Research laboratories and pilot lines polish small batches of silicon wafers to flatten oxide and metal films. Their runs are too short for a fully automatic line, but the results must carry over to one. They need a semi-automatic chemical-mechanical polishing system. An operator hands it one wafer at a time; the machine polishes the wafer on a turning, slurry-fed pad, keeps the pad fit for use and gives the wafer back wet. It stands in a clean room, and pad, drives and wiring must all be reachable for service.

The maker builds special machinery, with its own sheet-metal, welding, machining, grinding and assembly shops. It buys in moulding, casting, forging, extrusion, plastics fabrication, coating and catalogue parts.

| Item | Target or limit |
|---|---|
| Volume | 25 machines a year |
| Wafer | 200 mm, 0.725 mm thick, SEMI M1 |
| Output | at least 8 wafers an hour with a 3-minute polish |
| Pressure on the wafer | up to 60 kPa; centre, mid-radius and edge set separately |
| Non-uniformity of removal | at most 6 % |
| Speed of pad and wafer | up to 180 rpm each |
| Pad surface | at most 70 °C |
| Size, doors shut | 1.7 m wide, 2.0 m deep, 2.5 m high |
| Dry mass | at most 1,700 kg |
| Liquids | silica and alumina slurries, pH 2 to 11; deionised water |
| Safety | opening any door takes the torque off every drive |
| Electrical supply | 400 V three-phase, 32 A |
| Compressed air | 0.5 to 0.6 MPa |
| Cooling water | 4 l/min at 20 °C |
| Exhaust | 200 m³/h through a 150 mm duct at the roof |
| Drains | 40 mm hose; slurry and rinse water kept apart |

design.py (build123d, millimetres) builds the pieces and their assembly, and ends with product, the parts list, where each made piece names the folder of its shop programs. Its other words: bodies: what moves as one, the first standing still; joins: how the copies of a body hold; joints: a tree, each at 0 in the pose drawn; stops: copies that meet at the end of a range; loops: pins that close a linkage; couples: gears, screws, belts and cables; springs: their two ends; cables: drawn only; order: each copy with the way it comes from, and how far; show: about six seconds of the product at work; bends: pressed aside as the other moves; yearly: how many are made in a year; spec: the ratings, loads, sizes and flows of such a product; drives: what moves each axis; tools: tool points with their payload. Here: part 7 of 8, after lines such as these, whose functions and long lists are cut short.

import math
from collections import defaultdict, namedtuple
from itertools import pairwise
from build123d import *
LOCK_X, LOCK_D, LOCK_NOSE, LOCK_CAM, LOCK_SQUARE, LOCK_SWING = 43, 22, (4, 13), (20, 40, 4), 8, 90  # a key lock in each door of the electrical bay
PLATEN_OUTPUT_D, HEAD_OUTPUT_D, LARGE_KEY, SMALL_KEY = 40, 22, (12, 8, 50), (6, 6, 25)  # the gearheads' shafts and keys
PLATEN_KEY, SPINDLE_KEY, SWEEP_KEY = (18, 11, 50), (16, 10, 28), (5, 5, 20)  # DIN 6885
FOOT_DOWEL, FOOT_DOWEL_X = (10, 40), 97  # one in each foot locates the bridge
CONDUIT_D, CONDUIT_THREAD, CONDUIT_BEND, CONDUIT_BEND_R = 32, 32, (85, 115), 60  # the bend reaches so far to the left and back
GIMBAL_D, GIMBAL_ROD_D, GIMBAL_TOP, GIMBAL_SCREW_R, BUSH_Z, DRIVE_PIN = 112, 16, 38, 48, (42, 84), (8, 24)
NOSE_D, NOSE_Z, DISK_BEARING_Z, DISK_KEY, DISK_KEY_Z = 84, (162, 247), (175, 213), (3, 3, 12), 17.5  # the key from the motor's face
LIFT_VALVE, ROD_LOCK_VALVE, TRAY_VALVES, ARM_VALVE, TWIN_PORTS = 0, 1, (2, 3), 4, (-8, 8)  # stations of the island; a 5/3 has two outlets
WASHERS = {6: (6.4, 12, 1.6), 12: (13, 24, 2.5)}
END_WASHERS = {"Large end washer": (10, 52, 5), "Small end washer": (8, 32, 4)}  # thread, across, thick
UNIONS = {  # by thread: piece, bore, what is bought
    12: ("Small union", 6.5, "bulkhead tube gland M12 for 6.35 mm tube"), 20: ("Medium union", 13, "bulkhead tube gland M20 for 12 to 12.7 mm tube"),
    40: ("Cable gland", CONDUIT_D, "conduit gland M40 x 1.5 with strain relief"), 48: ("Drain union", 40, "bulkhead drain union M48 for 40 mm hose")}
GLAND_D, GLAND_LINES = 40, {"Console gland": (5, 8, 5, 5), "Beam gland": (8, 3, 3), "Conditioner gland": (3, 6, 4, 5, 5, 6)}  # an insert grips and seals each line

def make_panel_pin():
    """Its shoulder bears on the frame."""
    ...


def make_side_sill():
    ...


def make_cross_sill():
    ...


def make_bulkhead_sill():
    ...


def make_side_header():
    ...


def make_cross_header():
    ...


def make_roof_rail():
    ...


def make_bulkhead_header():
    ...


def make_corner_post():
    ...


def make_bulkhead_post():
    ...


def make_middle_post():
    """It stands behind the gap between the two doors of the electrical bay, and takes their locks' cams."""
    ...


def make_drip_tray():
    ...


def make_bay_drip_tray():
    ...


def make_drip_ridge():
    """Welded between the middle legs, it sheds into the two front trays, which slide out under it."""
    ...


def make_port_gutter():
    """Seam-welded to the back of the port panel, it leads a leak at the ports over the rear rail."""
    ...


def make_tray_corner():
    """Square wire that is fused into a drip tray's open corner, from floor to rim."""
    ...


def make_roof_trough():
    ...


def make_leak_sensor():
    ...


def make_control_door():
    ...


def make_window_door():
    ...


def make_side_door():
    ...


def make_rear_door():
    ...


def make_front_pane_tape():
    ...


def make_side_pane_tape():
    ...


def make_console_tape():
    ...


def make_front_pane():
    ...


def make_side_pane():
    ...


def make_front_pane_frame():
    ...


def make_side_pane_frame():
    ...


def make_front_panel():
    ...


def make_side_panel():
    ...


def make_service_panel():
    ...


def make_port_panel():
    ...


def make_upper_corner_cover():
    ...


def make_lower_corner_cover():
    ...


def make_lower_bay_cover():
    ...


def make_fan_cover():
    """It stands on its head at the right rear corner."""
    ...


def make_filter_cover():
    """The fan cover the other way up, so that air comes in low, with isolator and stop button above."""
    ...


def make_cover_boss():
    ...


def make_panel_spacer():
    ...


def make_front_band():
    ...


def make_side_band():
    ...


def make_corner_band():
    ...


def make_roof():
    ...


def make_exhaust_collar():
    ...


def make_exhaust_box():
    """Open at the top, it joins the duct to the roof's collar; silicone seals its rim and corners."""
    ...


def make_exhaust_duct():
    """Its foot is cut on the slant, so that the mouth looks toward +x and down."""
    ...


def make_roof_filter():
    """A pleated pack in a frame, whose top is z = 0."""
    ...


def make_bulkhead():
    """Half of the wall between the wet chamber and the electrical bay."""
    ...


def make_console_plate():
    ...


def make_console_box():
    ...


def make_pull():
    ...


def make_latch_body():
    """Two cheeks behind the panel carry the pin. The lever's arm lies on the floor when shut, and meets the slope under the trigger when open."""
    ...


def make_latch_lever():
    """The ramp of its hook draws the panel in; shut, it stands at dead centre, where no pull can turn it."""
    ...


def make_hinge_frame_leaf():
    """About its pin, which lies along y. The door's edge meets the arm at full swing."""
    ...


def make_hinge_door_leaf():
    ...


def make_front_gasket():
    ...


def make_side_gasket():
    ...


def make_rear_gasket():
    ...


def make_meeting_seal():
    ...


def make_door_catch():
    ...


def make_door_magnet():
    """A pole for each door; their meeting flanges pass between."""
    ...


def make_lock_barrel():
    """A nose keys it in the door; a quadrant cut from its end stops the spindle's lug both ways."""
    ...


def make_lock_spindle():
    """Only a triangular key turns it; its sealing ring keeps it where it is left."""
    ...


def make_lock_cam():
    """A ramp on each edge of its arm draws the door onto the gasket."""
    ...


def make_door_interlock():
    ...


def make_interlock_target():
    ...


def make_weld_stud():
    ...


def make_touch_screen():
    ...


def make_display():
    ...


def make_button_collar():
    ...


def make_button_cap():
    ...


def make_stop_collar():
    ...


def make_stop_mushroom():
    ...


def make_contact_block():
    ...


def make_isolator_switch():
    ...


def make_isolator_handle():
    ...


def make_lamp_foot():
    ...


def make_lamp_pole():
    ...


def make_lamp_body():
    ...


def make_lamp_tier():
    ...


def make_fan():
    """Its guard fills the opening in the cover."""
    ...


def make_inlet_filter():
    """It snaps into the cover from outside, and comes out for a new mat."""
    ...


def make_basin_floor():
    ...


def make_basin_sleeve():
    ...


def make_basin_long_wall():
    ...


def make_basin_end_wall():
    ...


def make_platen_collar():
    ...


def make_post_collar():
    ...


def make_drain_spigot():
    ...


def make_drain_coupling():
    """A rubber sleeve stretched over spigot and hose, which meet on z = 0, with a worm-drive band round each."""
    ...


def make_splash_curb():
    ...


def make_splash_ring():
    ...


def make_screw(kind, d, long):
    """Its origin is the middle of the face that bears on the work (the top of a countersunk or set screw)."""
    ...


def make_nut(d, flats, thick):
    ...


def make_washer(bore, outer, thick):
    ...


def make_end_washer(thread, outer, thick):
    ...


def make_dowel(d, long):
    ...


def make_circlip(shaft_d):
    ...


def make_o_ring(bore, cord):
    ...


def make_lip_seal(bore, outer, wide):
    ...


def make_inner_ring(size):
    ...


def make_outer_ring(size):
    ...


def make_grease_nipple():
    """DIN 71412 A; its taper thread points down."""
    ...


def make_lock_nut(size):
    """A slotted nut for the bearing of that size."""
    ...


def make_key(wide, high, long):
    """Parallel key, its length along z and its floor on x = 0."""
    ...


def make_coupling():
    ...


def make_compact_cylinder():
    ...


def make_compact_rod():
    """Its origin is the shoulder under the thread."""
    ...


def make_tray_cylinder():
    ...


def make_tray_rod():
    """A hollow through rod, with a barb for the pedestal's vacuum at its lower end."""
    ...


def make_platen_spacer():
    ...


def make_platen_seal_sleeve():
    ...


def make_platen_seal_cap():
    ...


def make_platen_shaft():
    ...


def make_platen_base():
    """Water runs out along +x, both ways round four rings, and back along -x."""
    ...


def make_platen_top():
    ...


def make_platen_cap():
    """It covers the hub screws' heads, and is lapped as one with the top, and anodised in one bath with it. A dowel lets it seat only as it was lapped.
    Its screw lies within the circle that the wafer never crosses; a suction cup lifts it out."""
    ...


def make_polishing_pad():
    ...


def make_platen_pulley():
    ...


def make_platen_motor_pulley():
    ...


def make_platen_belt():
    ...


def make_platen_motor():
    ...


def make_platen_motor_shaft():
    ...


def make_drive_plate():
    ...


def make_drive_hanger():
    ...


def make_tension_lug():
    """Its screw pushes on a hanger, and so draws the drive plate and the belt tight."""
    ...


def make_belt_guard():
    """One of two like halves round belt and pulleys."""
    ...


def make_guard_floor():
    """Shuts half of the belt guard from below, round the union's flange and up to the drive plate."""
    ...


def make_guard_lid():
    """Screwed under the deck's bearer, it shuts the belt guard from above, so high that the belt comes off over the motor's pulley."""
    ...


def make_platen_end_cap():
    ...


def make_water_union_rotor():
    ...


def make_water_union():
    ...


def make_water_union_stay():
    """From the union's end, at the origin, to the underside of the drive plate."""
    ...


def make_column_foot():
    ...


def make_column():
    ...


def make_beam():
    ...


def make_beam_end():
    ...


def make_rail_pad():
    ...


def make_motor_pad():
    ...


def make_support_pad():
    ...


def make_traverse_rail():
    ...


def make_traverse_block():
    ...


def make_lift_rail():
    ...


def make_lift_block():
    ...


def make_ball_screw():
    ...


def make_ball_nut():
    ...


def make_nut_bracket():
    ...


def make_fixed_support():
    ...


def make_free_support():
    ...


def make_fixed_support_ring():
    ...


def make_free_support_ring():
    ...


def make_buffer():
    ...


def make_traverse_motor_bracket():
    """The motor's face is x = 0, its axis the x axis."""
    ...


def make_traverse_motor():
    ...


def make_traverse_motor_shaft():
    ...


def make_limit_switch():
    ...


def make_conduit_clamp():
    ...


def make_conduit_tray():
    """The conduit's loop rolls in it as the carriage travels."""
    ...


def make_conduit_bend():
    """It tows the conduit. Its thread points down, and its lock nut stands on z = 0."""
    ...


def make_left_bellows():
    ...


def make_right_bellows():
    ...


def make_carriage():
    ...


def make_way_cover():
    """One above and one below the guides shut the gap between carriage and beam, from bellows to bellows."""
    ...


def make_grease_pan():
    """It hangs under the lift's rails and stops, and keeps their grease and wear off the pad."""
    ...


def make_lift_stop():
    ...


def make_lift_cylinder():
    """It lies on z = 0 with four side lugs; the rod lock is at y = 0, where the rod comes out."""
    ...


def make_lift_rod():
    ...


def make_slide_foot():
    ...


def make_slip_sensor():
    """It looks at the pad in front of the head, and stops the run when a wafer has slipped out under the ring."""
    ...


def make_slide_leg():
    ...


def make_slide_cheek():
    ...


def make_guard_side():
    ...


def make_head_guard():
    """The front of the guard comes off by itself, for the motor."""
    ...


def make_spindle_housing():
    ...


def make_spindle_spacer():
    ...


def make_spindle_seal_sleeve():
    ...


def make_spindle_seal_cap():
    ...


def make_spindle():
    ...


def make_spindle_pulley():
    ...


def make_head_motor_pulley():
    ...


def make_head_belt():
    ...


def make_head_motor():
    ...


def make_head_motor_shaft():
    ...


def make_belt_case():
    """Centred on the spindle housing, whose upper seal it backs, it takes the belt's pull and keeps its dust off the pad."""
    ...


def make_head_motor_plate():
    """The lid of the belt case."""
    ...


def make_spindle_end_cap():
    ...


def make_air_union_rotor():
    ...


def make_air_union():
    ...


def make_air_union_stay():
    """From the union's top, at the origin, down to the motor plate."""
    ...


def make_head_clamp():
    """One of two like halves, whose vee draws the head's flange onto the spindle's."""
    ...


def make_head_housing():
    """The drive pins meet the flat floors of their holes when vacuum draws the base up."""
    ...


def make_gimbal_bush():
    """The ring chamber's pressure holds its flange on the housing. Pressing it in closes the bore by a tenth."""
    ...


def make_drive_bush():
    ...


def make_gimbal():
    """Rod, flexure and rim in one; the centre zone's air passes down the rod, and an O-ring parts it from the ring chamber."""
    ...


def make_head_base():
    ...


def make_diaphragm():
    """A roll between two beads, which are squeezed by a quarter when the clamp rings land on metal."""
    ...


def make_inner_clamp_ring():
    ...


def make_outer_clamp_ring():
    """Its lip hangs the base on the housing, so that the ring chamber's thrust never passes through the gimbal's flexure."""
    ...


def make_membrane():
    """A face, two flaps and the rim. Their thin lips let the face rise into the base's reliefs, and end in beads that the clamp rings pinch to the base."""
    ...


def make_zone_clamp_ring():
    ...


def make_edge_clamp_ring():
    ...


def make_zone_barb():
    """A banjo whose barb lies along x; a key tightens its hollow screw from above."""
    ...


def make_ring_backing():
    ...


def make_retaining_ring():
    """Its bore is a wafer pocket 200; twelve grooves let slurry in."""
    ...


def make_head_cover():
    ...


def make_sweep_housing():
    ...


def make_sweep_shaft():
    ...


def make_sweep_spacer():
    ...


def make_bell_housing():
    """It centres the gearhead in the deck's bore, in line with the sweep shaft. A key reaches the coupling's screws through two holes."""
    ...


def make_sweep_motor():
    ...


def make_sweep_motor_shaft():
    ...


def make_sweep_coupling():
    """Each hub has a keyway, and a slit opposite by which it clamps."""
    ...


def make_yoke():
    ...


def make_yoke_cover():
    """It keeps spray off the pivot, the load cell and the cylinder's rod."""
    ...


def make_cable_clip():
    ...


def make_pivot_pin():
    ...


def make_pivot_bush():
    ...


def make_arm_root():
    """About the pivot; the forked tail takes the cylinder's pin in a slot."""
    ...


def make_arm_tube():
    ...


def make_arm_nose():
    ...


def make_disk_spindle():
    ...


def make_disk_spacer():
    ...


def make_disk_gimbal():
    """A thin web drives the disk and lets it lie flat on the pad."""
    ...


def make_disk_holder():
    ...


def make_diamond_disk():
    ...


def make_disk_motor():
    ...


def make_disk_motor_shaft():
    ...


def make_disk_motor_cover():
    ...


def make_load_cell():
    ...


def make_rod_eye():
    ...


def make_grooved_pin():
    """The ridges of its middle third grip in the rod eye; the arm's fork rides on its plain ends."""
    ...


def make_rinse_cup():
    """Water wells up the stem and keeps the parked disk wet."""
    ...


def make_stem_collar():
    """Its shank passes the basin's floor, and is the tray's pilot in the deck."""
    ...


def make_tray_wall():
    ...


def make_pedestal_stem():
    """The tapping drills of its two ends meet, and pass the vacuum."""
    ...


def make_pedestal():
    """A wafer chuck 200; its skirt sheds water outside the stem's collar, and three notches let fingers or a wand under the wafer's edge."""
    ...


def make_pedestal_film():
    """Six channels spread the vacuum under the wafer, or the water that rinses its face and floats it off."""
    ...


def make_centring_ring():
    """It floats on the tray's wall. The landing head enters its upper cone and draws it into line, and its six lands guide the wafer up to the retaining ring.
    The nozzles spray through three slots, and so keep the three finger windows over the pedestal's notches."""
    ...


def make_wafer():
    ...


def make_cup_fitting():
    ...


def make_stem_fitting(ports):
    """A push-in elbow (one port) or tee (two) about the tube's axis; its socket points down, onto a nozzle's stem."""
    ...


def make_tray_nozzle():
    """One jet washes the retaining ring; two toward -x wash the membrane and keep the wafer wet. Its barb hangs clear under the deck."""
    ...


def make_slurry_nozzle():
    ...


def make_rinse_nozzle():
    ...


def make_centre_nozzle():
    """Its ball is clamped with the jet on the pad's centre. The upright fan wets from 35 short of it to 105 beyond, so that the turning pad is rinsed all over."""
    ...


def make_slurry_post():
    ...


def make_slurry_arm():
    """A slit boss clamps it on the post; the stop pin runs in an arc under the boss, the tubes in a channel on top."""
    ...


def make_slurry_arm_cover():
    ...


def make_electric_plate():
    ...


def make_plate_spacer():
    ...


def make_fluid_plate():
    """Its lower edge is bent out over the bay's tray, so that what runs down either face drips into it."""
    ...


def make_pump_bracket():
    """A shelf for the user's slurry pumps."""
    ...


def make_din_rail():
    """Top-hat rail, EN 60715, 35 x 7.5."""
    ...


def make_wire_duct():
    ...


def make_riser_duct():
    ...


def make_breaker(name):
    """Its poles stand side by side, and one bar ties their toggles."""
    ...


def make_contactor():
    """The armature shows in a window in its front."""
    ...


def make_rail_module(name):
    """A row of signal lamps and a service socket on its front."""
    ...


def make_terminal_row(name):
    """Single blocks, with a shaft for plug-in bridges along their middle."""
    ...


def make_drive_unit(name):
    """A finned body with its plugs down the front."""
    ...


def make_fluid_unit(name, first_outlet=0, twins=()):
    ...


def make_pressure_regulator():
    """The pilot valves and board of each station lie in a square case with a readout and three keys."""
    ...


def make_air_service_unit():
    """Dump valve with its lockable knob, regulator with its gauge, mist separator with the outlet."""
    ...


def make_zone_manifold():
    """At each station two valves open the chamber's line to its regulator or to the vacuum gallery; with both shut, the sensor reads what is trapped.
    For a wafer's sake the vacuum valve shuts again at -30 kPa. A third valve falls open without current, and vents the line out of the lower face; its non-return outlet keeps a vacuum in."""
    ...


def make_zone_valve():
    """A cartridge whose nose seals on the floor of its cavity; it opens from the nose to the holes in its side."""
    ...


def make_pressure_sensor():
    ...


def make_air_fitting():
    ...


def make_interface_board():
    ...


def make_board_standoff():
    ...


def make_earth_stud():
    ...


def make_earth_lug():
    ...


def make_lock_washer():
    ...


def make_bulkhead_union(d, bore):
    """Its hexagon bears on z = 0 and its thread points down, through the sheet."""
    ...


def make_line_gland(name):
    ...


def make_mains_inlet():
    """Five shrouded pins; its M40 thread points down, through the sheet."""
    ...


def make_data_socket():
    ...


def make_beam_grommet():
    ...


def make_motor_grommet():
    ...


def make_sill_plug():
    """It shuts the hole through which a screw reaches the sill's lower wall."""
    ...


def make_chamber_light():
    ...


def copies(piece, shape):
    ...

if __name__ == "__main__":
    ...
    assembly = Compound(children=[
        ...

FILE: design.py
        *copies("Platen spacer", make_platen_spacer()),  # Platen spacer
        *copies("Platen seal sleeve", make_platen_seal_sleeve()),  # Platen seal sleeve
        *copies("Grease nipple", make_grease_nipple()),  # Grease nipple
        *copies("Platen seal cap", make_platen_seal_cap()),  # Platen seal cap
        *copies("Platen shaft", make_platen_shaft()),  # Platen shaft
        *copies("Platen pulley", make_platen_pulley()),  # Platen pulley
        *copies("Platen end cap", make_platen_end_cap()),  # Platen end cap
        *copies("Water union", make_water_union()),  # Water union
        *copies("Water union rotor", make_water_union_rotor()),  # Water union rotor
        *copies("Drive hanger", make_drive_hanger()),  # Drive hanger
        *copies("Drive plate", make_drive_plate()),  # Drive plate
        *copies("Tension lug", make_tension_lug()),  # Tension lug
        *copies("Nut M8", make_nut(8, 13, 6.8)),  # Nut M8
        *copies("Belt guard", make_belt_guard()),  # Belt guard
        *copies("Guard floor", make_guard_floor()),  # Guard floor
        *copies("Guard lid", make_guard_lid()),  # Guard lid
        *copies("Platen motor", make_platen_motor()),  # Platen motor
        *copies("Platen motor shaft", make_platen_motor_shaft()),  # Platen motor shaft
        *copies("Platen motor pulley", make_platen_motor_pulley()),  # Platen motor pulley
        *copies("Large end washer", make_end_washer(*END_WASHERS["Large end washer"])),  # Large end washer
        *copies("Platen belt", make_platen_belt()),  # Platen belt
        *copies("Water union stay", make_water_union_stay()),  # Water union stay
        *copies("Basin floor", make_basin_floor()),  # Basin floor
        *copies("Basin sleeve", make_basin_sleeve()),  # Basin sleeve
        *copies("Basin long wall", make_basin_long_wall()),  # Basin long wall
        *copies("Basin end wall", make_basin_end_wall()),  # Basin end wall
        *copies("Platen collar", make_platen_collar()),  # Platen collar
        *copies("Splash curb", make_splash_curb()),  # Splash curb
        *copies("Post collar", make_post_collar()),  # Post collar
        *copies("Rinse cup", make_rinse_cup()),  # Rinse cup
        *copies("Cup fitting", make_cup_fitting()),  # Cup fitting
        *copies("Drain spigot", make_drain_spigot()),  # Drain spigot
        *copies("Drain coupling", make_drain_coupling()),  # Drain coupling
        *copies("Stem collar", make_stem_collar()),  # Stem collar
        *copies("Tray wall", make_tray_wall()),  # Tray wall
        *copies("Platen base", make_platen_base()),  # Platen base
        *copies("Platen top", make_platen_top()),  # Platen top
        *copies("Platen cap", make_platen_cap()),  # Platen cap
        *copies("Polishing pad", make_polishing_pad()),  # Polishing pad
        *copies("Splash ring", make_splash_ring()),  # Splash ring
        *copies("Tray nozzle", make_tray_nozzle()),  # Tray nozzle
        *copies("Centring ring", make_centring_ring()),  # Centring ring
        *copies("Tray cylinder", make_tray_cylinder()),  # Tray cylinder
        *copies("Tray rod", make_tray_rod()),  # Tray rod
        *copies("Pedestal stem", make_pedestal_stem()),  # Pedestal stem
        *copies("Pedestal", make_pedestal()),  # Pedestal
        *copies("Pedestal film", make_pedestal_film()),  # Pedestal film
        *copies("Wafer", make_wafer()),  # Wafer
        *copies("Beam", make_beam()),  # Beam
        *copies("Rail pad", make_rail_pad()),  # Rail pad
        *copies("Motor pad", make_motor_pad()),  # Motor pad
        *copies("Support pad", make_support_pad()),  # Support pad
        *copies("Beam end", make_beam_end()),  # Beam end
        *copies("Column", make_column()),  # Column
        *copies("Column foot", make_column_foot()),  # Column foot
        *copies("Beam grommet", make_beam_grommet()),  # Beam grommet
        *copies("Conduit clamp", make_conduit_clamp()),  # Conduit clamp
        *copies("Conduit tray", make_conduit_tray()),  # Conduit tray
        *copies("Conduit bend", make_conduit_bend()),  # Conduit bend
        *copies("Traverse rail", make_traverse_rail()),  # Traverse rail
        *copies("Traverse block", make_traverse_block()),  # Traverse block
        *copies("Limit switch", make_limit_switch()),  # Limit switch
        *copies("Ball screw", make_ball_screw()),  # Ball screw
        *copies("Ball nut", make_ball_nut()),  # Ball nut
        *copies("Nut bracket", make_nut_bracket()),  # Nut bracket
        *copies("Free support", make_free_support()),  # Free support
        *copies("Free support ring", make_free_support_ring()),  # Free support ring
        *copies("Buffer", make_buffer()),  # Buffer
        *copies("Fixed support", make_fixed_support()),  # Fixed support
        *copies("Fixed support ring", make_fixed_support_ring()),  # Fixed support ring
        *copies("Coupling", make_coupling()),  # Coupling
        *copies("Traverse motor bracket", make_traverse_motor_bracket()),  # Traverse motor bracket
        *copies("Traverse motor", make_traverse_motor()),  # Traverse motor
        *copies("Traverse motor shaft", make_traverse_motor_shaft()),  # Traverse motor shaft
        *copies("Carriage", make_carriage()),  # Carriage
        *copies("Way cover", make_way_cover()),  # Way cover
        *copies("Grease pan", make_grease_pan()),  # Grease pan
        *copies("Left bellows", make_left_bellows()),  # Left bellows
        *copies("Right bellows", make_right_bellows()),  # Right bellows
        *copies("Lift rail", make_lift_rail()),  # Lift rail
        *copies("Lift stop", make_lift_stop()),  # Lift stop
        *copies("Nut M12", make_nut(12, 18, 10.8)),  # Nut M12
        *copies("Slide foot", make_slide_foot()),  # Slide foot
        *copies("Slip sensor", make_slip_sensor()),  # Slip sensor
        *copies("Slide leg", make_slide_leg()),  # Slide leg
        *copies("Slide cheek", make_slide_cheek()),  # Slide cheek
        *copies("Lift block", make_lift_block()),  # Lift block
        *copies("Lift cylinder", make_lift_cylinder()),  # Lift cylinder
        *copies("Lift rod", make_lift_rod()),  # Lift rod
        *copies("Spindle housing", make_spindle_housing()),  # Spindle housing
        *copies("Spindle spacer", make_spindle_spacer()),  # Spindle spacer
        *copies("Spindle seal sleeve", make_spindle_seal_sleeve()),  # Spindle seal sleeve
        *copies("Spindle seal cap", make_spindle_seal_cap()),  # Spindle seal cap
        *copies("Spindle", make_spindle()),  # Spindle
        *copies("Spindle pulley", make_spindle_pulley()),  # Spindle pulley
        *copies("Spindle end cap", make_spindle_end_cap()),  # Spindle end cap
        *copies("Air union", make_air_union()),  # Air union
        *copies("Air union rotor", make_air_union_rotor()),  # Air union rotor
        *copies("Belt case", make_belt_case()),  # Belt case
        *copies("Head motor plate", make_head_motor_plate()),  # Head motor plate
        *copies("Head motor", make_head_motor()),  # Head motor
        *copies("Head motor shaft", make_head_motor_shaft()),  # Head motor shaft
        *copies("Head motor pulley", make_head_motor_pulley()),  # Head motor pulley
        *copies("Small end washer", make_end_washer(*END_WASHERS["Small end washer"])),  # Small end washer
        *copies("Head belt", make_head_belt()),  # Head belt
        *copies("Air union stay", make_air_union_stay()),  # Air union stay
        *copies("Head housing", make_head_housing()),  # Head housing
        *copies("Gimbal bush", make_gimbal_bush()),  # Gimbal bush
        *copies("Drive bush", make_drive_bush()),  # Drive bush
        *copies("Zone barb", make_zone_barb()),  # Zone barb
        *copies("Diaphragm", make_diaphragm()),  # Diaphragm
        *copies("Inner clamp ring", make_inner_clamp_ring()),  # Inner clamp ring
        *copies("Head base", make_head_base()),  # Head base
        *copies("Gimbal", make_gimbal()),  # Gimbal
        *copies("Drive pin", make_dowel(*DRIVE_PIN)),  # Drive pin
        *copies("Zone clamp ring", make_zone_clamp_ring()),  # Zone clamp ring
        *copies("Edge clamp ring", make_edge_clamp_ring()),  # Edge clamp ring

        *copies("Membrane", make_membrane()),  # Membrane
        *copies("Ring backing", make_ring_backing()),  # Ring backing
        *copies("Retaining ring", make_retaining_ring()),  # Retaining ring
        *copies("Outer clamp ring", make_outer_clamp_ring()),  # Outer clamp ring
        *copies("Head cover", make_head_cover()),  # Head cover
        *copies("Head clamp", make_head_clamp()),  # Head clamp
        *copies("Head guard", make_head_guard()),  # Head guard
        *copies("Guard side", make_guard_side()),  # Guard side
        *copies("Sweep housing", make_sweep_housing()),  # Sweep housing
        *copies("Sweep spacer", make_sweep_spacer()),  # Sweep spacer
        *copies("Sweep shaft", make_sweep_shaft()),  # Sweep shaft
        *copies("Bell housing", make_bell_housing()),  # Bell housing
        *copies("Sweep motor", make_sweep_motor()),  # Sweep motor
        *copies("Sweep motor shaft", make_sweep_motor_shaft()),  # Sweep motor shaft
        *copies("Sweep coupling", make_sweep_coupling()),  # Sweep coupling
        *copies("Yoke", make_yoke()),  # Yoke
        *copies("Yoke cover", make_yoke_cover()),  # Yoke cover
        *copies("Cable clip", make_cable_clip()),  # Cable clip
        *copies("Compact cylinder", make_compact_cylinder()),  # Compact cylinder
        *copies("Compact rod", make_compact_rod()),  # Compact rod
        *copies("Load cell", make_load_cell()),  # Load cell
        *copies("Rod eye", make_rod_eye()),  # Rod eye
        *copies("Grooved pin", make_grooved_pin()),  # Grooved pin
        *copies("Arm nose", make_arm_nose()),  # Arm nose
        *copies("Disk spacer", make_disk_spacer()),  # Disk spacer
        *copies("Disk spindle", make_disk_spindle()),  # Disk spindle
        *copies("Disk motor", make_disk_motor()),  # Disk motor
        *copies("Disk motor shaft", make_disk_motor_shaft()),  # Disk motor shaft
        *copies("Disk gimbal", make_disk_gimbal()),  # Disk gimbal
        *copies("Disk holder", make_disk_holder()),  # Disk holder
        *copies("Diamond disk", make_diamond_disk()),  # Diamond disk
        *copies("Disk motor cover", make_disk_motor_cover()),  # Disk motor cover
        *copies("Motor grommet", make_motor_grommet()),  # Motor grommet
        *copies("Arm tube", make_arm_tube()),  # Arm tube
        *copies("Arm root", make_arm_root()),  # Arm root
        *copies("Pivot bush", make_pivot_bush()),  # Pivot bush
        *copies("Pivot pin", make_pivot_pin()),  # Pivot pin
        *copies("Slurry post", make_slurry_post()),  # Slurry post
        *copies("Slurry arm", make_slurry_arm()),  # Slurry arm
        *copies("Slurry nozzle", make_slurry_nozzle()),  # Slurry nozzle
        *copies("Rinse nozzle", make_rinse_nozzle()),  # Rinse nozzle
        *copies("Centre nozzle", make_centre_nozzle()),  # Centre nozzle
        *copies("Tube elbow", make_stem_fitting(1)),  # Tube elbow
        *copies("Tube tee", make_stem_fitting(2)),  # Tube tee
        *copies("Slurry arm cover", make_slurry_arm_cover()),  # Slurry arm cover
        *copies("Side sill", make_side_sill()),  # Side sill
        *copies("Cross sill", make_cross_sill()),  # Cross sill
        *copies("Bulkhead sill", make_bulkhead_sill()),  # Bulkhead sill
        *copies("Sill plug", make_sill_plug()),  # Sill plug
        *copies("Corner post", make_corner_post()),  # Corner post
        *copies("Bulkhead post", make_bulkhead_post()),  # Bulkhead post
        *copies("Middle post", make_middle_post()),  # Middle post
        *copies("Side header", make_side_header()),  # Side header
        *copies("Cross header", make_cross_header()),  # Cross header
        *copies("Roof rail", make_roof_rail()),  # Roof rail
        *copies("Bulkhead header", make_bulkhead_header()),  # Bulkhead header
        *copies("Roof trough", make_roof_trough()),  # Roof trough
        *copies("Earth stud", make_earth_stud()),  # Earth stud
        *copies("Earth lug", make_earth_lug()),  # Earth lug
        *copies("Lock washer M6", make_lock_washer()),  # Lock washer M6
        *copies("Nut M6", make_nut(6, 10, 5.2)),  # Nut M6
        *copies("Chamber light", make_chamber_light()),  # Chamber light
        *copies("Door interlock", make_door_interlock()),  # Door interlock
        *copies("Bulkhead", make_bulkhead()),  # Bulkhead
        *copies("Electric plate", make_electric_plate()),  # Electric plate
        *copies("Plate spacer", make_plate_spacer()),  # Plate spacer
        *copies("Line filter", make_drive_unit("Line filter")),  # Line filter
        *copies("Platen drive", make_drive_unit("Platen drive")),  # Platen drive
        *copies("Head drive", make_drive_unit("Head drive")),  # Head drive
        *copies("Traverse drive", make_drive_unit("Traverse drive")),  # Traverse drive
        *copies("Sweep drive", make_drive_unit("Sweep drive")),  # Sweep drive
        *copies("Disk drive", make_drive_unit("Disk drive")),  # Disk drive
        *copies("Wire duct", make_wire_duct()),  # Wire duct
        *copies("Riser duct", make_riser_duct()),  # Riser duct
        *copies("DIN rail", make_din_rail()),  # DIN rail
        *copies("Main breaker", make_breaker("Main breaker")),  # Main breaker
        *copies("Platen breaker", make_breaker("Platen breaker")),  # Platen breaker
        *copies("Branch breaker", make_breaker("Branch breaker")),  # Branch breaker
        *copies("Contactor", make_contactor()),  # Contactor
        *copies("Power supply", make_rail_module("Power supply")),  # Power supply
        *copies("Circuit protector", make_rail_module("Circuit protector")),  # Circuit protector
        *copies("Safety relay", make_rail_module("Safety relay")),  # Safety relay

        *copies("Controller", make_rail_module("Controller")),  # Controller
        *copies("IO module", make_rail_module("IO module")),  # IO module
        *copies("Mains terminals", make_terminal_row("Mains terminals")),  # Mains terminals
        *copies("Earth terminals", make_terminal_row("Earth terminals")),  # Earth terminals
        *copies("Signal terminals", make_terminal_row("Signal terminals")),  # Signal terminals
        *copies("Safe terminals", make_terminal_row("Safe terminals")),  # Safe terminals
        *copies("Board standoff", make_board_standoff()),  # Board standoff
        *copies("Interface board", make_interface_board()),  # Interface board
        *copies("Fluid plate", make_fluid_plate()),  # Fluid plate
        *copies("Coolant valve", make_fluid_unit("Coolant valve")),  # Coolant valve
        *copies("Cylinder valves", make_fluid_unit("Cylinder valves", twins=(LIFT_VALVE, *TRAY_VALVES))),  # Cylinder valves
        *copies("Zone manifold", make_zone_manifold()),  # Zone manifold
        *copies("Zone valve", make_zone_valve()),  # Zone valve
        *copies("Vent valve", make_zone_valve()),  # Vent valve
        *copies("Pressure sensor", make_pressure_sensor()),  # Pressure sensor
        *copies("Air fitting", make_air_fitting()),  # Air fitting
        *copies("Pressure regulator", make_pressure_regulator()),  # Pressure regulator
        *copies("Vacuum ejector", make_fluid_unit("Vacuum ejector")),  # Vacuum ejector
        *copies("Water trap", make_fluid_unit("Water trap")),  # Water trap
        *copies("Pedestal valves", make_fluid_unit("Pedestal valves")),  # Pedestal valves
        *copies("Slurry valves", make_fluid_unit("Slurry valves")),  # Slurry valves
        *copies("Water valves", make_fluid_unit("Water valves", first_outlet=1)),  # Water valves
        *copies("Air service unit", make_air_service_unit()),  # Air service unit
        *copies("Exhaust valve", make_fluid_unit("Exhaust valve")),  # Exhaust valve
        *copies("Pressure limiters", make_fluid_unit("Pressure limiters")),  # Pressure limiters
        *copies("Pump bracket", make_pump_bracket()),  # Pump bracket
        *copies("Lower corner cover", make_lower_corner_cover()),  # Lower corner cover
        *copies("Cover boss", make_cover_boss()),  # Cover boss
        *copies("Corner band", make_corner_band()),  # Corner band
        *copies("Upper corner cover", make_upper_corner_cover()),  # Upper corner cover
        *copies("Lower bay cover", make_lower_bay_cover()),  # Lower bay cover
        *copies("Filter cover", make_filter_cover()),  # Filter cover
        *copies("Weld stud", make_weld_stud()),  # Weld stud
        *copies("Inlet filter", make_inlet_filter()),  # Inlet filter
        *copies("Nut M4", make_nut(4, 7, 3.2)),  # Nut M4
        *copies("Isolator handle", make_isolator_handle()),  # Isolator handle
        *copies("Isolator switch", make_isolator_switch()),  # Isolator switch
        *copies("Fan cover", make_fan_cover()),  # Fan cover
        *copies("Fan", make_fan()),  # Fan
        *copies("Port panel", make_port_panel()),  # Port panel
        *copies("Panel spacer", make_panel_spacer()),  # Panel spacer
        *copies("Data socket", make_data_socket()),  # Data socket
        *copies("Mains inlet", make_mains_inlet()),  # Mains inlet
        *copies("Service panel", make_service_panel()),  # Service panel
        *copies("Drip tray", make_drip_tray()),  # Drip tray
        *copies("Bay drip tray", make_bay_drip_tray()),  # Bay drip tray
        *copies("Drip ridge", make_drip_ridge()),  # Drip ridge
        *copies("Port gutter", make_port_gutter()),  # Port gutter
        *copies("Tray corner", make_tray_corner()),  # Tray corner
        *copies("Leak sensor", make_leak_sensor()),  # Leak sensor
        *copies("Door catch", make_door_catch()),  # Door catch
        *copies("Door magnet", make_door_magnet()),  # Door magnet
        *copies("Lock barrel", make_lock_barrel()),  # Lock barrel
        *copies("Lock spindle", make_lock_spindle()),  # Lock spindle
        *copies("Lock cam", make_lock_cam()),  # Lock cam
        *copies("Barrel nut", make_nut(LOCK_D, 27, 5)),  # Barrel nut
        *copies("Front gasket", make_front_gasket()),  # Front gasket
        *copies("Control door", make_control_door()),  # Control door
        *copies("Hinge frame leaf", make_hinge_frame_leaf()),  # Hinge frame leaf
        *copies("Hinge door leaf", make_hinge_door_leaf()),  # Hinge door leaf
        *copies("Pull", make_pull()),  # Pull
        *copies("Interlock target", make_interlock_target()),  # Interlock target
        *copies("Console tape", make_console_tape()),  # Console tape
        *copies("Console plate", make_console_plate()),  # Console plate
        *copies("Touch screen", make_touch_screen()),  # Touch screen
        *copies("Display", make_display()),  # Display
        *copies("Button collar", make_button_collar()),  # Button collar
        *copies("White button", make_button_cap()),  # White button
        *copies("Contact block", make_contact_block()),  # Contact block
        *copies("Start collar", make_button_collar()),  # Start collar
        *copies("Green button", make_button_cap()),  # Green button
        *copies("Stop collar", make_stop_collar()),  # Stop collar
        *copies("Stop mushroom", make_stop_mushroom()),  # Stop mushroom
        *copies("Console box", make_console_box()),  # Console box
        *copies("Window door", make_window_door()),  # Window door
        *copies("Front pane tape", make_front_pane_tape()),  # Front pane tape
        *copies("Front pane", make_front_pane()),  # Front pane
        *copies("Front pane frame", make_front_pane_frame()),  # Front pane frame
        *copies("Side gasket", make_side_gasket()),  # Side gasket
        *copies("Side door", make_side_door()),  # Side door
        *copies("Side pane tape", make_side_pane_tape()),  # Side pane tape
        *copies("Side pane", make_side_pane()),  # Side pane
        *copies("Side pane frame", make_side_pane_frame()),  # Side pane frame
        *copies("Rear gasket", make_rear_gasket()),  # Rear gasket
        *copies("Meeting seal", make_meeting_seal()),  # Meeting seal
        *copies("Rear door", make_rear_door()),  # Rear door
        *copies("Front panel", make_front_panel()),  # Front panel
        *copies("Panel pin", make_panel_pin()),  # Panel pin
        *copies("Front band", make_front_band()),  # Front band
        *copies("Latch body", make_latch_body()),  # Latch body
        *copies("Latch lever", make_latch_lever()),  # Latch lever
        *copies("Side panel", make_side_panel()),  # Side panel
        *copies("Side band", make_side_band()),  # Side band
        *copies("Roof", make_roof()),  # Roof
        *copies("Roof filter", make_roof_filter()),  # Roof filter
        *copies("Exhaust collar", make_exhaust_collar()),  # Exhaust collar
        *copies("Exhaust box", make_exhaust_box()),  # Exhaust box
        *copies("Exhaust duct", make_exhaust_duct()),  # Exhaust duct
        *copies("Green lamp", make_lamp_tier()),  # Green lamp
        *copies("Amber lamp", make_lamp_tier()),  # Amber lamp
        *copies("Red lamp", make_lamp_tier()),  # Red lamp
        *copies("Lamp foot", make_lamp_foot()),  # Lamp foot
        *copies("Lamp pole", make_lamp_pole()),  # Lamp pole
        *copies("Lamp body", make_lamp_body()),  # Lamp body
        *copies("Bearing 6004 inner ring", make_inner_ring("6004")),  # Bearing 6004 inner ring
        *copies("Bearing 6004 outer ring", make_outer_ring("6004")),  # Bearing 6004 outer ring
        *copies("Bearing 6008 inner ring", make_inner_ring("6008")),  # Bearing 6008 inner ring
        *copies("Bearing 6008 outer ring", make_outer_ring("6008")),  # Bearing 6008 outer ring
        *copies("Bearing 7012 inner ring", make_inner_ring("7012")),  # Bearing 7012 inner ring
        *copies("Bearing 7012 outer ring", make_outer_ring("7012")),  # Bearing 7012 outer ring
        *copies("Bearing 7214 inner ring", make_inner_ring("7214")),  # Bearing 7214 inner ring
        *copies("Bearing 7214 outer ring", make_outer_ring("7214")),  # Bearing 7214 outer ring
        *copies("Bulkhead nut M12", make_nut(12, 18, 6)),  # Bulkhead nut M12
        *copies("Bulkhead nut M20", make_nut(20, 26, 6)),  # Bulkhead nut M20
        *copies("Bulkhead nut M40", make_nut(40, 46, 6)),  # Bulkhead nut M40
        *copies("Bulkhead nut M48", make_nut(48, 54, 6)),  # Bulkhead nut M48
        *copies("Button screw M4x10", make_screw("Button", 4, 10)),  # Button screw M4x10
        *copies("Button screw M5x12", make_screw("Button", 5, 12)),  # Button screw M5x12
        *copies("Button screw M5x35", make_screw("Button", 5, 35)),  # Button screw M5x35
        *copies("Button screw M6x40", make_screw("Button", 6, 40)),  # Button screw M6x40
        *copies("Button screw M8x25", make_screw("Button", 8, 25)),  # Button screw M8x25
        *copies("Cable gland", make_bulkhead_union(GLAND_D, CONDUIT_D)),  # Cable gland
        *copies("Console gland", make_line_gland("Console gland")),  # Console gland
        *copies("Beam gland", make_line_gland("Beam gland")),  # Beam gland
        *copies("Conditioner gland", make_line_gland("Conditioner gland")),  # Conditioner gland
        *copies("Cap screw M3x6", make_screw("Cap", 3, 6)),  # Cap screw M3x6
        *copies("Cap screw M3x12", make_screw("Cap", 3, 12)),  # Cap screw M3x12
        *copies("Cap screw M4x12", make_screw("Cap", 4, 12)),  # Cap screw M4x12
        *copies("Cap screw M4x20", make_screw("Cap", 4, 20)),  # Cap screw M4x20
        *copies("Cap screw M4x30", make_screw("Cap", 4, 30)),  # Cap screw M4x30
        *copies("Cap screw M5x10", make_screw("Cap", 5, 10)),  # Cap screw M5x10
        *copies("Cap screw M5x20", make_screw("Cap", 5, 20)),  # Cap screw M5x20
        *copies("Cap screw M5x50", make_screw("Cap", 5, 50)),  # Cap screw M5x50
        *copies("Cap screw M5x70", make_screw("Cap", 5, 70)),  # Cap screw M5x70
        *copies("Cap screw M5x100", make_screw("Cap", 5, 100)),  # Cap screw M5x100
        *copies("Cap screw M6x20", make_screw("Cap", 6, 20)),  # Cap screw M6x20
        *copies("Cap screw M6x25", make_screw("Cap", 6, 25)),  # Cap screw M6x25
        *copies("Cap screw M8x16", make_screw("Cap", 8, 16)),  # Cap screw M8x16
        *copies("Cap screw M8x30", make_screw("Cap", 8, 30)),  # Cap screw M8x30
        *copies("Cap screw M8x50", make_screw("Cap", 8, 50)),  # Cap screw M8x50
        *copies("Cap screw M10x25", make_screw("Cap", 10, 25)),  # Cap screw M10x25
        *copies("Cap screw M10x35", make_screw("Cap", 10, 35)),  # Cap screw M10x35
        *copies("Cap screw M12x35", make_screw("Cap", 12, 35)),  # Cap screw M12x35
        *copies("Cap screw M12x50", make_screw("Cap", 12, 50)),  # Cap screw M12x50
        *copies("Cap screw M16x50", make_screw("Cap", 16, 50)),  # Cap screw M16x50
        *copies("Circlip 30", make_circlip(30)),  # Circlip 30
        *copies("Countersunk screw M4x12", make_screw("Countersunk", 4, 12)),  # Countersunk screw M4x12
        *copies("Dowel 6x12", make_dowel(6, 12)),  # Dowel 6x12
        *copies("Dowel 10x40", make_dowel(*FOOT_DOWEL)),  # Dowel 10x40
        *copies("Drain union", make_bulkhead_union(48, UNIONS[48][1])),  # Drain union
        *copies("Key 3x3x12", make_key(*DISK_KEY)),  # Key 3x3x12
        *copies("Key 5x5x20", make_key(*SWEEP_KEY)),  # Key 5x5x20
        *copies("Key 6x6x25", make_key(*SMALL_KEY)),  # Key 6x6x25
        *copies("Key 12x8x50", make_key(*LARGE_KEY)),  # Key 12x8x50
        *copies("Key 16x10x28", make_key(*SPINDLE_KEY)),  # Key 16x10x28
        *copies("Key 18x11x50", make_key(*PLATEN_KEY)),  # Key 18x11x50
        *copies("Lip seal 25x42x7", make_lip_seal(25, 42, 7)),  # Lip seal 25x42x7
        *copies("Lip seal 48x68x7", make_lip_seal(48, 68, 7)),  # Lip seal 48x68x7
        *copies("Lip seal 70x85x8", make_lip_seal(70, 85, 8)),  # Lip seal 70x85x8
        *copies("Lip seal 85x110x12", make_lip_seal(85, 110, 12)),  # Lip seal 85x110x12
        *copies("Lip seal 90x125x12", make_lip_seal(90, 125, 12)),  # Lip seal 90x125x12
        *copies("Lip seal 75x95x10", make_lip_seal(75, 95, 10)),  # Lip seal 75x95x10
        *copies("Lock nut KM4", make_lock_nut("6004")),  # Lock nut KM4
        *copies("Lock nut KM8", make_lock_nut("6008")),  # Lock nut KM8
        *copies("Lock nut KM12", make_lock_nut("7012")),  # Lock nut KM12
        *copies("Lock nut KM14", make_lock_nut("7214")),  # Lock nut KM14
        *copies("Medium union", make_bulkhead_union(20, UNIONS[20][1])),  # Medium union
        *copies("O-ring 4x1", make_o_ring(4, 1)),  # O-ring 4x1
        *copies("O-ring 6x1.5", make_o_ring(6, 1.5)),  # O-ring 6x1.5
        *copies("O-ring 12x2", make_o_ring(12, 2)),  # O-ring 12x2
        *copies("O-ring 26x1.5", make_o_ring(26, 1.5)),  # O-ring 26x1.5
        *copies("O-ring 82x1.5", make_o_ring(82, 1.5)),  # O-ring 82x1.5
        *copies("O-ring 130x2", make_o_ring(130, 2)),  # O-ring 130x2
        *copies("O-ring 440x3", make_o_ring(440, 3)),  # O-ring 440x3
        *copies("Set screw M5x16", make_screw("Set", 5, 16)),  # Set screw M5x16
        *copies("Small union", make_bulkhead_union(12, UNIONS[12][1])),  # Small union
        *copies("Vented screw M6x25", make_screw("Vented", 6, 25)),  # Vented screw M6x25
        *copies("Washer M6", make_washer(*WASHERS[6])),  # Washer M6
        *copies("Washer M12", make_washer(*WASHERS[12])),  # Washer M12
    ])

# ================================================================ The product
WHITE, GREEN, SLATE, BLACK = "#e6e6ea paint", "#2f9a3d paint", "#58595c paint", "black plastic"
STAINLESS, ANODISED, NATURAL = "stainless steel", "anodised aluminium", "#eeeeea plastic"
COATED = "#6d7478 paint"  # fluoropolymer lacquer over the anodising, wherever slurry reaches; seats, threads, seal faces and the face under the pad are masked
MADE = [  # material, finish, pieces
    ("stainless steel 304", STAINLESS, [
        "Base side rail", "Base front rail", "Base rear rail", "Base cross rail", "Leg", "Corner leg", "Bay leg", "Rear leg", "Rear middle leg", "Caster pad", "Deck pad",
        "Hood pad", "Latch keeper", "Line tray", "Roof rail", "Roof trough", "Drip tray", "Bay drip tray", "Tension lug", "Belt guard", "Guard floor", "Guard lid",
        "Platen spacer", "Spindle spacer", "Sweep spacer", "Disk spacer", "Yoke cover", "Drive bearer", "Tray corner", "Way cover", "Drip ridge", "Port gutter",
        "Exhaust box", "Exhaust duct",
        "Side sill", "Cross sill", "Bulkhead sill", "Side header", "Cross header", "Bulkhead header", "Corner post", "Bulkhead post", "Middle post", "Deck", "Bulkhead", "Bay floor",
        "Front pane frame", "Side pane frame", "Fluid plate", "Pump bracket", "Water union stay", "Air union stay", "Slurry arm cover", "Platen housing", "Platen seal cap",
        "Drive hanger", "Drive plate", "Lift stop", "Spindle housing", "Spindle seal cap", "Sweep shaft", "Pivot pin"]),
    ("stainless steel 316", STAINLESS, [
        "Platen end cap", "Spindle end cap", "Head clamp", "Head housing", "Inner clamp ring", "Outer clamp ring", "Zone clamp ring", "Edge clamp ring", "Ring backing",
        "Disk spindle", "Disk holder", "Pedestal stem", "Slurry post"]),
    ("stainless steel 17-4PH", STAINLESS, ["Platen shaft", "Platen seal sleeve", "Spindle", "Spindle seal sleeve", "Gimbal"]),
    ("steel DC01", WHITE, [
        "Control door", "Window door", "Side door", "Rear door", "Front panel", "Side panel", "Service panel", "Port panel", "Upper corner cover",
        "Lower corner cover", "Lower bay cover", "Fan cover", "Filter cover", "Roof", "Console box"]),
    ("steel DC01", SLATE, ["Console plate"]),
    ("mild steel S235", WHITE, [
        "Cover boss", "Panel pin", "Panel spacer", "Exhaust collar", "Beam", "Beam end", "Column", "Column foot", "Rail pad", "Motor pad", "Support pad", "Conduit tray"]),
    ("mild steel S235", "zinc steel", ["Electric plate", "Plate spacer"]),
    ("aluminium 5052-H32", GREEN, ["Front band", "Side band", "Corner band"]),
    ("aluminium 5052-H32", WHITE, ["Head guard", "Guard side"]),
    ("aluminium 6061-T6", ANODISED, [
 
                      "Platen cap", "Nut bracket", "Traverse motor bracket", "Carriage", "Grease pan", "Slide foot", "Slide leg", "Slide cheek", "Belt case", "Head motor plate",
        "Sweep housing", "Bell housing", "Yoke", "Zone manifold"]),
    ("aluminium 6061-T6", COATED, ["Platen base", "Platen top", "Head base", "Arm root", "Arm tube", "Arm nose"]),
    ("PP", NATURAL, [
        "Basin floor", "Basin long wall", "Basin end wall", "Platen collar", "Post collar", "Drain spigot", "Splash curb", "Splash ring", "Rinse cup",
        "Stem collar", "Tray wall", "Head cover", "Disk motor cover"]),
    ("PVDF", NATURAL, ["Slurry arm"]),
    ("PVC", NATURAL, ["Pedestal", "Centring ring"]),
    ("PEEK", "#b9a88c plastic", ["Retaining ring", "Gimbal bush", "Drive bush", "Disk gimbal"]),
    ("rubber PU", "black rubber", ["Pedestal film"]),
    ("silicone", "#d9dde0 rubber", ["Membrane"]),
    ("rubber EPDM", "black rubber", ["Diaphragm"]),
    ("acrylic", "#2c2c29 smoked plastic", ["Front pane"]),
    ("acrylic", "#a9abab clear plastic", ["Side pane"]),
    ("FR4", "green plastic", ["Interface board"]),
]
DEVICE_COLOURS = {"Contactor": "#55585c", "Safety relay": "#e0b810", "Controller": "#3c4a5a", "IO module": "#3c4a5a", "Earth terminals": "#9ab818", "Signal terminals": "#8e9194"}
LIQUID_UNITS = {"Water valves": (NATURAL, "PFA"), "Slurry valves": (NATURAL, "PVDF"), "Water trap": (NATURAL, "PP"), "Pedestal valves": (NATURAL, "PVDF"),
                "Coolant valve": (STAINLESS, "stainless steel 316")}
BOUGHT = [  # what is bought, then each of its pieces with finish, material and grams
    ("levelling caster 500 kg with anti-vibration foot", ("Caster", "#c9c9c4 paint", "aluminium A380", 850), ("Caster wheel", BLACK, "PA6", 70), ("Caster foot", BLACK, "PA6-GF30", 280)),
    ("recessed snap-in pull 130 x 84", ("Pull", "#6c6d70 plastic", "ABS", 60)),
    ("flush lever compression latch 28 x 78", ("Latch body", "#2c2c2e plastic", "PA6-GF30", 25), ("Latch lever", "#8b8c8f paint", "zinc", 45)),
    ("concealed weld-on hinge, 6 mm pin, 125 degree stop", ("Hinge frame leaf", STAINLESS, "stainless steel 304", 185), ("Hinge door leaf", STAINLESS, "stainless steel 304", 60)),
    ("self-adhesive EPDM foam door seal 8 thick, 4.6 m", ("Front gasket", "black rubber", "foam", 60)),
    ("self-adhesive EPDM foam door seal 8 thick, 4.5 m", ("Side gasket", "black rubber", "foam", 58)),
    ("self-adhesive EPDM foam door seal 8 thick, 4.7 m", ("Rear gasket", "black rubber", "foam", 62)),
    ("self-adhesive EPDM foam strip 12 x 3, 0.93 m", ("Meeting seal", "grey rubber", "foam", 5)),
    ("flat magnetic door catch 130 x 24", ("Door catch", BLACK, "PA6-GF30", 45)),
    ("double magnetic door catch 140 x 16 x 28, 2 x 80 N", ("Door magnet", BLACK, "PA6-GF30", 110)),
    ("quarter-turn cabinet lock M22 x 1.5, long barrel, triangular key", ("Lock barrel", "chrome", "zinc", 90), ("Lock spindle", "chrome", "zinc", 70)),
    ("cam 40 for a quarter-turn lock", ("Lock cam", "zinc steel", "mild steel S235", 30)),
    ("thin nut M22 x 1.5 for a quarter-turn lock", ("Barrel nut", "zinc steel", "mild steel S235", 10)),
    ("coded door interlock switch with bistable magnetic lock, 500 N, 24 V 4 W", ("Door interlock", "#e0b810 plastic", "PBT-GF30", 400)),
    ("coded interlock target with armature", ("Interlock target", "#e0b810 plastic", "PBT-GF30", 60)),
    ("weld stud M4 x 12 on a 20 mm base plate", ("Weld stud", "steel", "mild steel S235", 3.6)),
    ("ISO4032 M4", ("Nut M4", STAINLESS, "stainless steel 304", None)),
    ("ISO4032 M6", ("Nut M6", STAINLESS, "stainless steel 304", None)),
    ("ISO4032 M8", ("Nut M8", STAINLESS, "stainless steel 304", None)),
    ("ISO4032 M12", ("Nut M12", STAINLESS, "stainless steel 304", None)),
    ("weld-on earth stud M6 x 12 with contact collar", ("Earth stud", STAINLESS, "stainless steel 304", None)),
    ("crimp ring lug M6 for 4 mm2", ("Earth lug", "chrome", "brass C360", 2)),
    ("toothed lock washer DIN 6797 A 6.4", ("Lock washer M6", STAINLESS, "stainless spring steel 301", None)),
    ("touch screen 12 inch, 24 V 12 W", ("Touch screen", "#19191b plastic", "PC-ABS V0", 1700), ("Display", "#eef0ec plastic", "soda-lime glass", 85)),
    ("push button 22 mm, white", ("Button collar", BLACK, "PA6-GF30", 12), ("White button", "white plastic", "PC", 4)),
    ("push button 22 mm, green", ("Start collar", BLACK, "PA6-GF30", 12), ("Green button", "#1f7d3c plastic", "PC", 4)),
    ("emergency stop button 22 mm, 40 mm mushroom, twist release", ("Stop collar", BLACK, "PA6-GF30", 15), ("Stop mushroom", "#c0252b plastic", "PC", 20)),
    ("contact block 24 V 3 A, two contacts, with ring nut", ("Contact block", BLACK, "PA6-GF30", 30)),
    ("lockable isolator handle 66 x 66", ("Isolator handle", "#c0252b plastic", "PA6-GF30", 70)),
    ("main isolator switch 4-pole 400 V 40 A", ("Isolator switch", "grey plastic", "PA6-GF30 V0", 220)),
    ("signal tower 24 V 5 W, three tiers, on a folding pole", ("Lamp foot", "#3a3a3c paint", "aluminium A380", 130), ("Lamp pole", "#55565a paint", "aluminium 6063-T6", 60),
     ("Lamp body", "#dfe3df plastic", "ABS", 90), ("Green lamp", "#2a6e30 plastic", "PC", 55), ("Amber lamp", "#8f6420 plastic", "PC", 55), ("Red lamp", "#6e141b plastic", "PC", 55)),
    ("fan 120 x 38, 24 V 5 W, with finger guard", ("Fan", BLACK, "PBT-GF30 V0", 260)),
    ("snap-in air inlet grille 120 with filter mat", ("Inlet filter", BLACK, "ABS V0", 90)),
    ("sealing grommet for an 11 mm hole and 5 mm cable", ("Motor grommet", "black rubber", "rubber EPDM", 1)),
    ("blind grommet for a 14 mm hole", ("Sill plug", "black rubber", "rubber EPDM", 1.5)),
    ("open grommet for a 25 mm hole", ("Beam grommet", "black rubber", "rubber EPDM", 3)),
    ("panel-mounted mains plug 400 V 32 A, three phases, neutral and earth", ("Mains inlet", "#c0252b plastic", "PA6-GF30 V0", 90)),
    ("panel socket M12, four poles, RS485", ("Data socket", "chrome", "brass C360", 25)),
    ("self-adhesive foam glazing tape 6 x 1.5, 1.6 m", ("Front pane tape", "black rubber", "foam", 2)),
    ("self-adhesive foam glazing tape 6 x 1.5, 1.5 m", ("Side pane tape", "black rubber", "foam", 2)),
    ("self-adhesive foam glazing tape 6 x 1.5, 1.8 m", ("Console tape", "black rubber", "foam", 2)),
    ("open grommet for a 60 mm hole", ("Grommet", "black rubber", "rubber EPDM", 8)),
    ("LED light bar 600 mm, 24 V 10 W, IP67", ("Chamber light", "white plastic", "PC", 280)),
    ("grooved polyurethane polishing pad 508 mm, self-adhesive", ("Polishing pad", "#d8c9a8 plastic", "cast polyurethane", 480)),
    ("diamond conditioning disk 108 mm", ("Diamond disk", STAINLESS, "stainless steel 304", 570)),
    ("silicon wafer 200 mm", ("Wafer", "chrome", "crystal silicon", 53)),
    ("servo motor 400 V 6 kW 2000 rpm with 5:1 planetary gearhead", ("Platen motor", "black paint", "aluminium A380", 40000), ("Platen motor shaft", "steel", "alloy steel 42CrMo4", 1200)),
    ("servo motor 230 V 750 W 3000 rpm with 10:1 planetary gearhead", ("Head motor", "black paint", "aluminium A380", 5800), ("Head motor shaft", "steel", "alloy steel 42CrMo4", 260)),
    ("servo motor 230 V 400 W 3000 rpm, absolute encoder", ("Traverse motor", "black paint", "aluminium A380", 1300), ("Traverse motor shaft", "steel", "steel C45", 60)),
    ("servo motor 230 V 200 W with 50:1 strain wave gearhead", ("Sweep motor", "black paint", "aluminium A380", 2100), ("Sweep motor shaft", "steel", "steel C45", 70)),
    ("brushless gear motor 24 V 50 W 30:1", ("Disk motor", "black paint", "aluminium A380", 950), ("Disk motor shaft", "steel", "steel C45", 30)),
    ("compact pneumatic cylinder 100 x 210 with rod lock, side lugs and reed switches", ("Lift cylinder", ANODISED, "aluminium 6063-T6", 9500), ("Lift rod", "chrome", "steel C45", 1910)),
    ("compact pneumatic cylinder 32 x 30 with spring-set rod lock, non-rotating rod, throttles, reed switches",
     ("Compact cylinder", ANODISED, "aluminium 6063-T6", 480), ("Compact rod", STAINLESS, "stainless steel 304", 90)),
    ("compact pneumatic cylinder 32 x 30, hollow non-rotating through rod, reed switches", ("Tray cylinder", ANODISED, "aluminium 6063-T6", 260),
     ("Tray rod", STAINLESS, "stainless steel 304", 160)),
    ("timing pulley 72-8M-50, bore 60 with keyway", ("Platen pulley", "blackened steel", "steel C45", 10300)),
    ("timing pulley 36-8M-50, flanged, bore 40 with keyway", ("Platen motor pulley", "blackened steel", "steel C45", 2200)),
    ("aramid-cord high-torque timing belt 1120-8M-50, 4000 N working pull", ("Platen belt", "black rubber", "rubber CR", 310)),
    ("timing pulley 60-5M-25, flanged, bore 56 with keyway", ("Spindle pulley", "blackened steel", "steel C45", 1100)),
    ("timing pulley 40-5M-25, bore 22 with keyway", ("Head motor pulley", ANODISED, "aluminium 6061-T6", 230)),
    ("high-torque timing belt 535-5M-25", ("Head belt", "black rubber", "rubber CR", 50)),
    ("flanged compression limiter for M6, 30 long", ("Basin sleeve", STAINLESS, "stainless steel 316", None)),
    ("shaft end washer 52 x 5 for M10", ("Large end washer", "blackened steel", "steel C45", None)),
    ("shaft end washer 32 x 4 for M8", ("Small end washer", "blackened steel", "steel C45", None)),
    ("rotary union, two water passages, flanged", ("Water union", STAINLESS, "stainless steel 304", 1100), ("Water union rotor", STAINLESS, "stainless steel 304", 1600)),
    ("rotary union, four passages for air and vacuum, flanged", ("Air union", ANODISED, "aluminium 6061-T6", 450), ("Air union rotor", STAINLESS, "stainless steel 304", 1700)),
    ("stainless linear guide rail size 25 x 940", ("Traverse rail", STAINLESS, "stainless steel 440C", 3020)),
    ("stainless linear guide block size 25, sealed", ("Traverse block", STAINLESS, "stainless steel 440C", 510)),
    ("stainless linear guide rail size 20 x 460", ("Lift rail", STAINLESS, "stainless steel 440C", 1020)),
    ("stainless linear guide block size 20, sealed", ("Lift block", STAINLESS, "stainless steel 440C", 300)),
    ("stainless ball screw 25 x 5 with flanged nut", ("Ball screw", STAINLESS, "stainless steel 440C", 3000), ("Ball nut", STAINLESS, "stainless steel 440C", 380)),
    ("fixed bearing unit BK20, paired angular contact bearings", ("Fixed support", "blackened steel", "steel C45", 1050), ("Fixed support ring", "steel", "bearing steel 100Cr6", 105)),
    ("floating bearing unit BF20", ("Free support", "blackened steel", "steel C45", 600), ("Free support ring", "steel", "bearing steel 100Cr6", 60)),
    ("urethane ring buffer 48 x 32 x 20", ("Buffer", "#c98a2b rubber", "rubber PU", 24)),
    ("backlash-free jaw coupling size 19 with clamp hubs, 40 x 50, bores 14 and 15, 26 N m", ("Coupling", ANODISED, "aluminium 7075-T6", 135)),
    ("steel Oldham coupling 45 x 50 with keyed clamp hubs, bores 14 and 15, 50 N m, 100 at peak", ("Sweep coupling", "blackened steel", "steel C45", 500)),
    ("inductive limit switch 24 V, range 8 mm on all metals", ("Limit switch", "#e07818 plastic", "PBT-GF30", 25)),
    ("folded way cover bellows with hook-and-loop ends, closed 55, open 700", ("Left bellows", "black rubber", "rubber PU", 600)),
    ("folded way cover bellows with hook-and-loop ends, closed 80, open 860", ("Right bellows", "black rubber", "rubber PU", 750)),
    ("flanged polymer plain bearing 12 x 16 x 17", ("Pivot bush", "#d8cf9a plastic", "acetal (POM)", 3)),
    ("in-line load cell 500 N, M8", ("Load cell", STAINLESS, "stainless steel 17-4PH", 40)),
    ("hardened stainless dowel pin 8 x 24, to ISO 8734", ("Drive pin", STAINLESS, "stainless steel 420", None)),
    ("centre-grooved pin 8 x 28, to ISO 8742", ("Grooved pin", STAINLESS, "stainless steel 303", None)),
    ("rod eye M8, 8 mm pin", ("Rod eye", STAINLESS, "stainless steel 304", 20)),
    ("PVDF three-jet spray nozzle M10 with barb for 6.35 mm tube", ("Tray nozzle", NATURAL, "PVDF", 9)),
    ("PFA dispense nozzle M10 with 6.35 mm stem", ("Slurry nozzle", NATURAL, "PFA", 6)),
    ("PVDF flat spray nozzle, 65 degree fan, M10 with 6.35 mm stem", ("Rinse nozzle", NATURAL, "PVDF", 4)),
    ("PVDF ball-swivel flat spray nozzle, 25 degree fan, M10 with 6.35 mm stem", ("Centre nozzle", NATURAL, "PVDF", 5)),
    ("PVDF push-in elbow for 6.35 mm tube", ("Tube elbow", NATURAL, "PVDF", 4)),
    ("PVDF push-in tee for 6.35 mm tube", ("Tube tee", NATURAL, "PVDF", 5)),
    ("top-hat rail EN 60715 35 x 7.5 x 860", ("DIN rail", "zinc steel", "galvanised steel DX51D", 300)),
    ("slotted wiring duct 40 x 60 x 1080", ("Wire duct", "grey plastic", "PVC", 420)),
    ("slotted wiring duct 40 x 60 x 530", ("Riser duct", "grey plastic", "PVC", 190)),
    ("saddle clamp for 32 mm conduit", ("Conduit clamp", BLACK, "PA6", 12)),
    ("conduit bend M32 x 1.5, 90 degrees, with lock nut and socket for 32 mm conduit", ("Conduit bend", STAINLESS, "stainless steel 304", None)),
    ("P-clip for 5 mm cable, M5", ("Cable clip", STAINLESS, "stainless steel 304", None)),
    ("EPDM sleeve coupling 40 mm with two stainless hose clamps", ("Drain coupling", "black rubber", "rubber EPDM", 85)),
    ("HEPA panel filter H13, 1220 x 305 x 30, with gasket", ("Roof filter", "white paint", "aluminium 6063-T6", 2500)),
    ("barbed banjo fitting M4 for 3 mm tube, with seal", ("Zone barb", STAINLESS, "stainless steel 316", 1)),
    ("PP push-in fitting M10 for 6.35 mm tube", ("Cup fitting", NATURAL, "PP", 3)),
    ("push-in air fitting M5, with seal", ("Air fitting", "chrome", "brass C360", 7)),
    ("cartridge solenoid valve 2/2 M12, normally shut, 24 V 2 W", ("Zone valve", BLACK, "stainless steel 430", 70)),
    ("cartridge solenoid valve 2/2 M12, normally open, with non-return outlet that opens at 1 kPa, 24 V 2 W", ("Vent valve", BLACK, "stainless steel 430", 70)),
    ("grease nipple DIN 71412 A M6", ("Grease nipple", STAINLESS, "stainless steel 303", 3)),
    ("pressure sensor M5, -100 to 200 kPa, 24 V, 4 to 20 mA", ("Pressure sensor", STAINLESS, "stainless steel 316", 30)),

    ("diffuse optical sensor M12 x 1, 24 V, IP67", ("Slip sensor", STAINLESS, "stainless steel 316", 30)),
    ("optical leak sensor 24 V", ("Leak sensor", "#2f7fd0 plastic", "PFA", 30)),
    ("hexagon standoff M3 x 12, male and female", ("Board standoff", "brass", "brass C360", 2.5)),
    *[(f"cable gland M40 x 1.5 with multi-hole insert {' + '.join(map(str, lines))}", (name, "grey plastic", "PP", 55)) for name, lines in GLAND_LINES.items()],
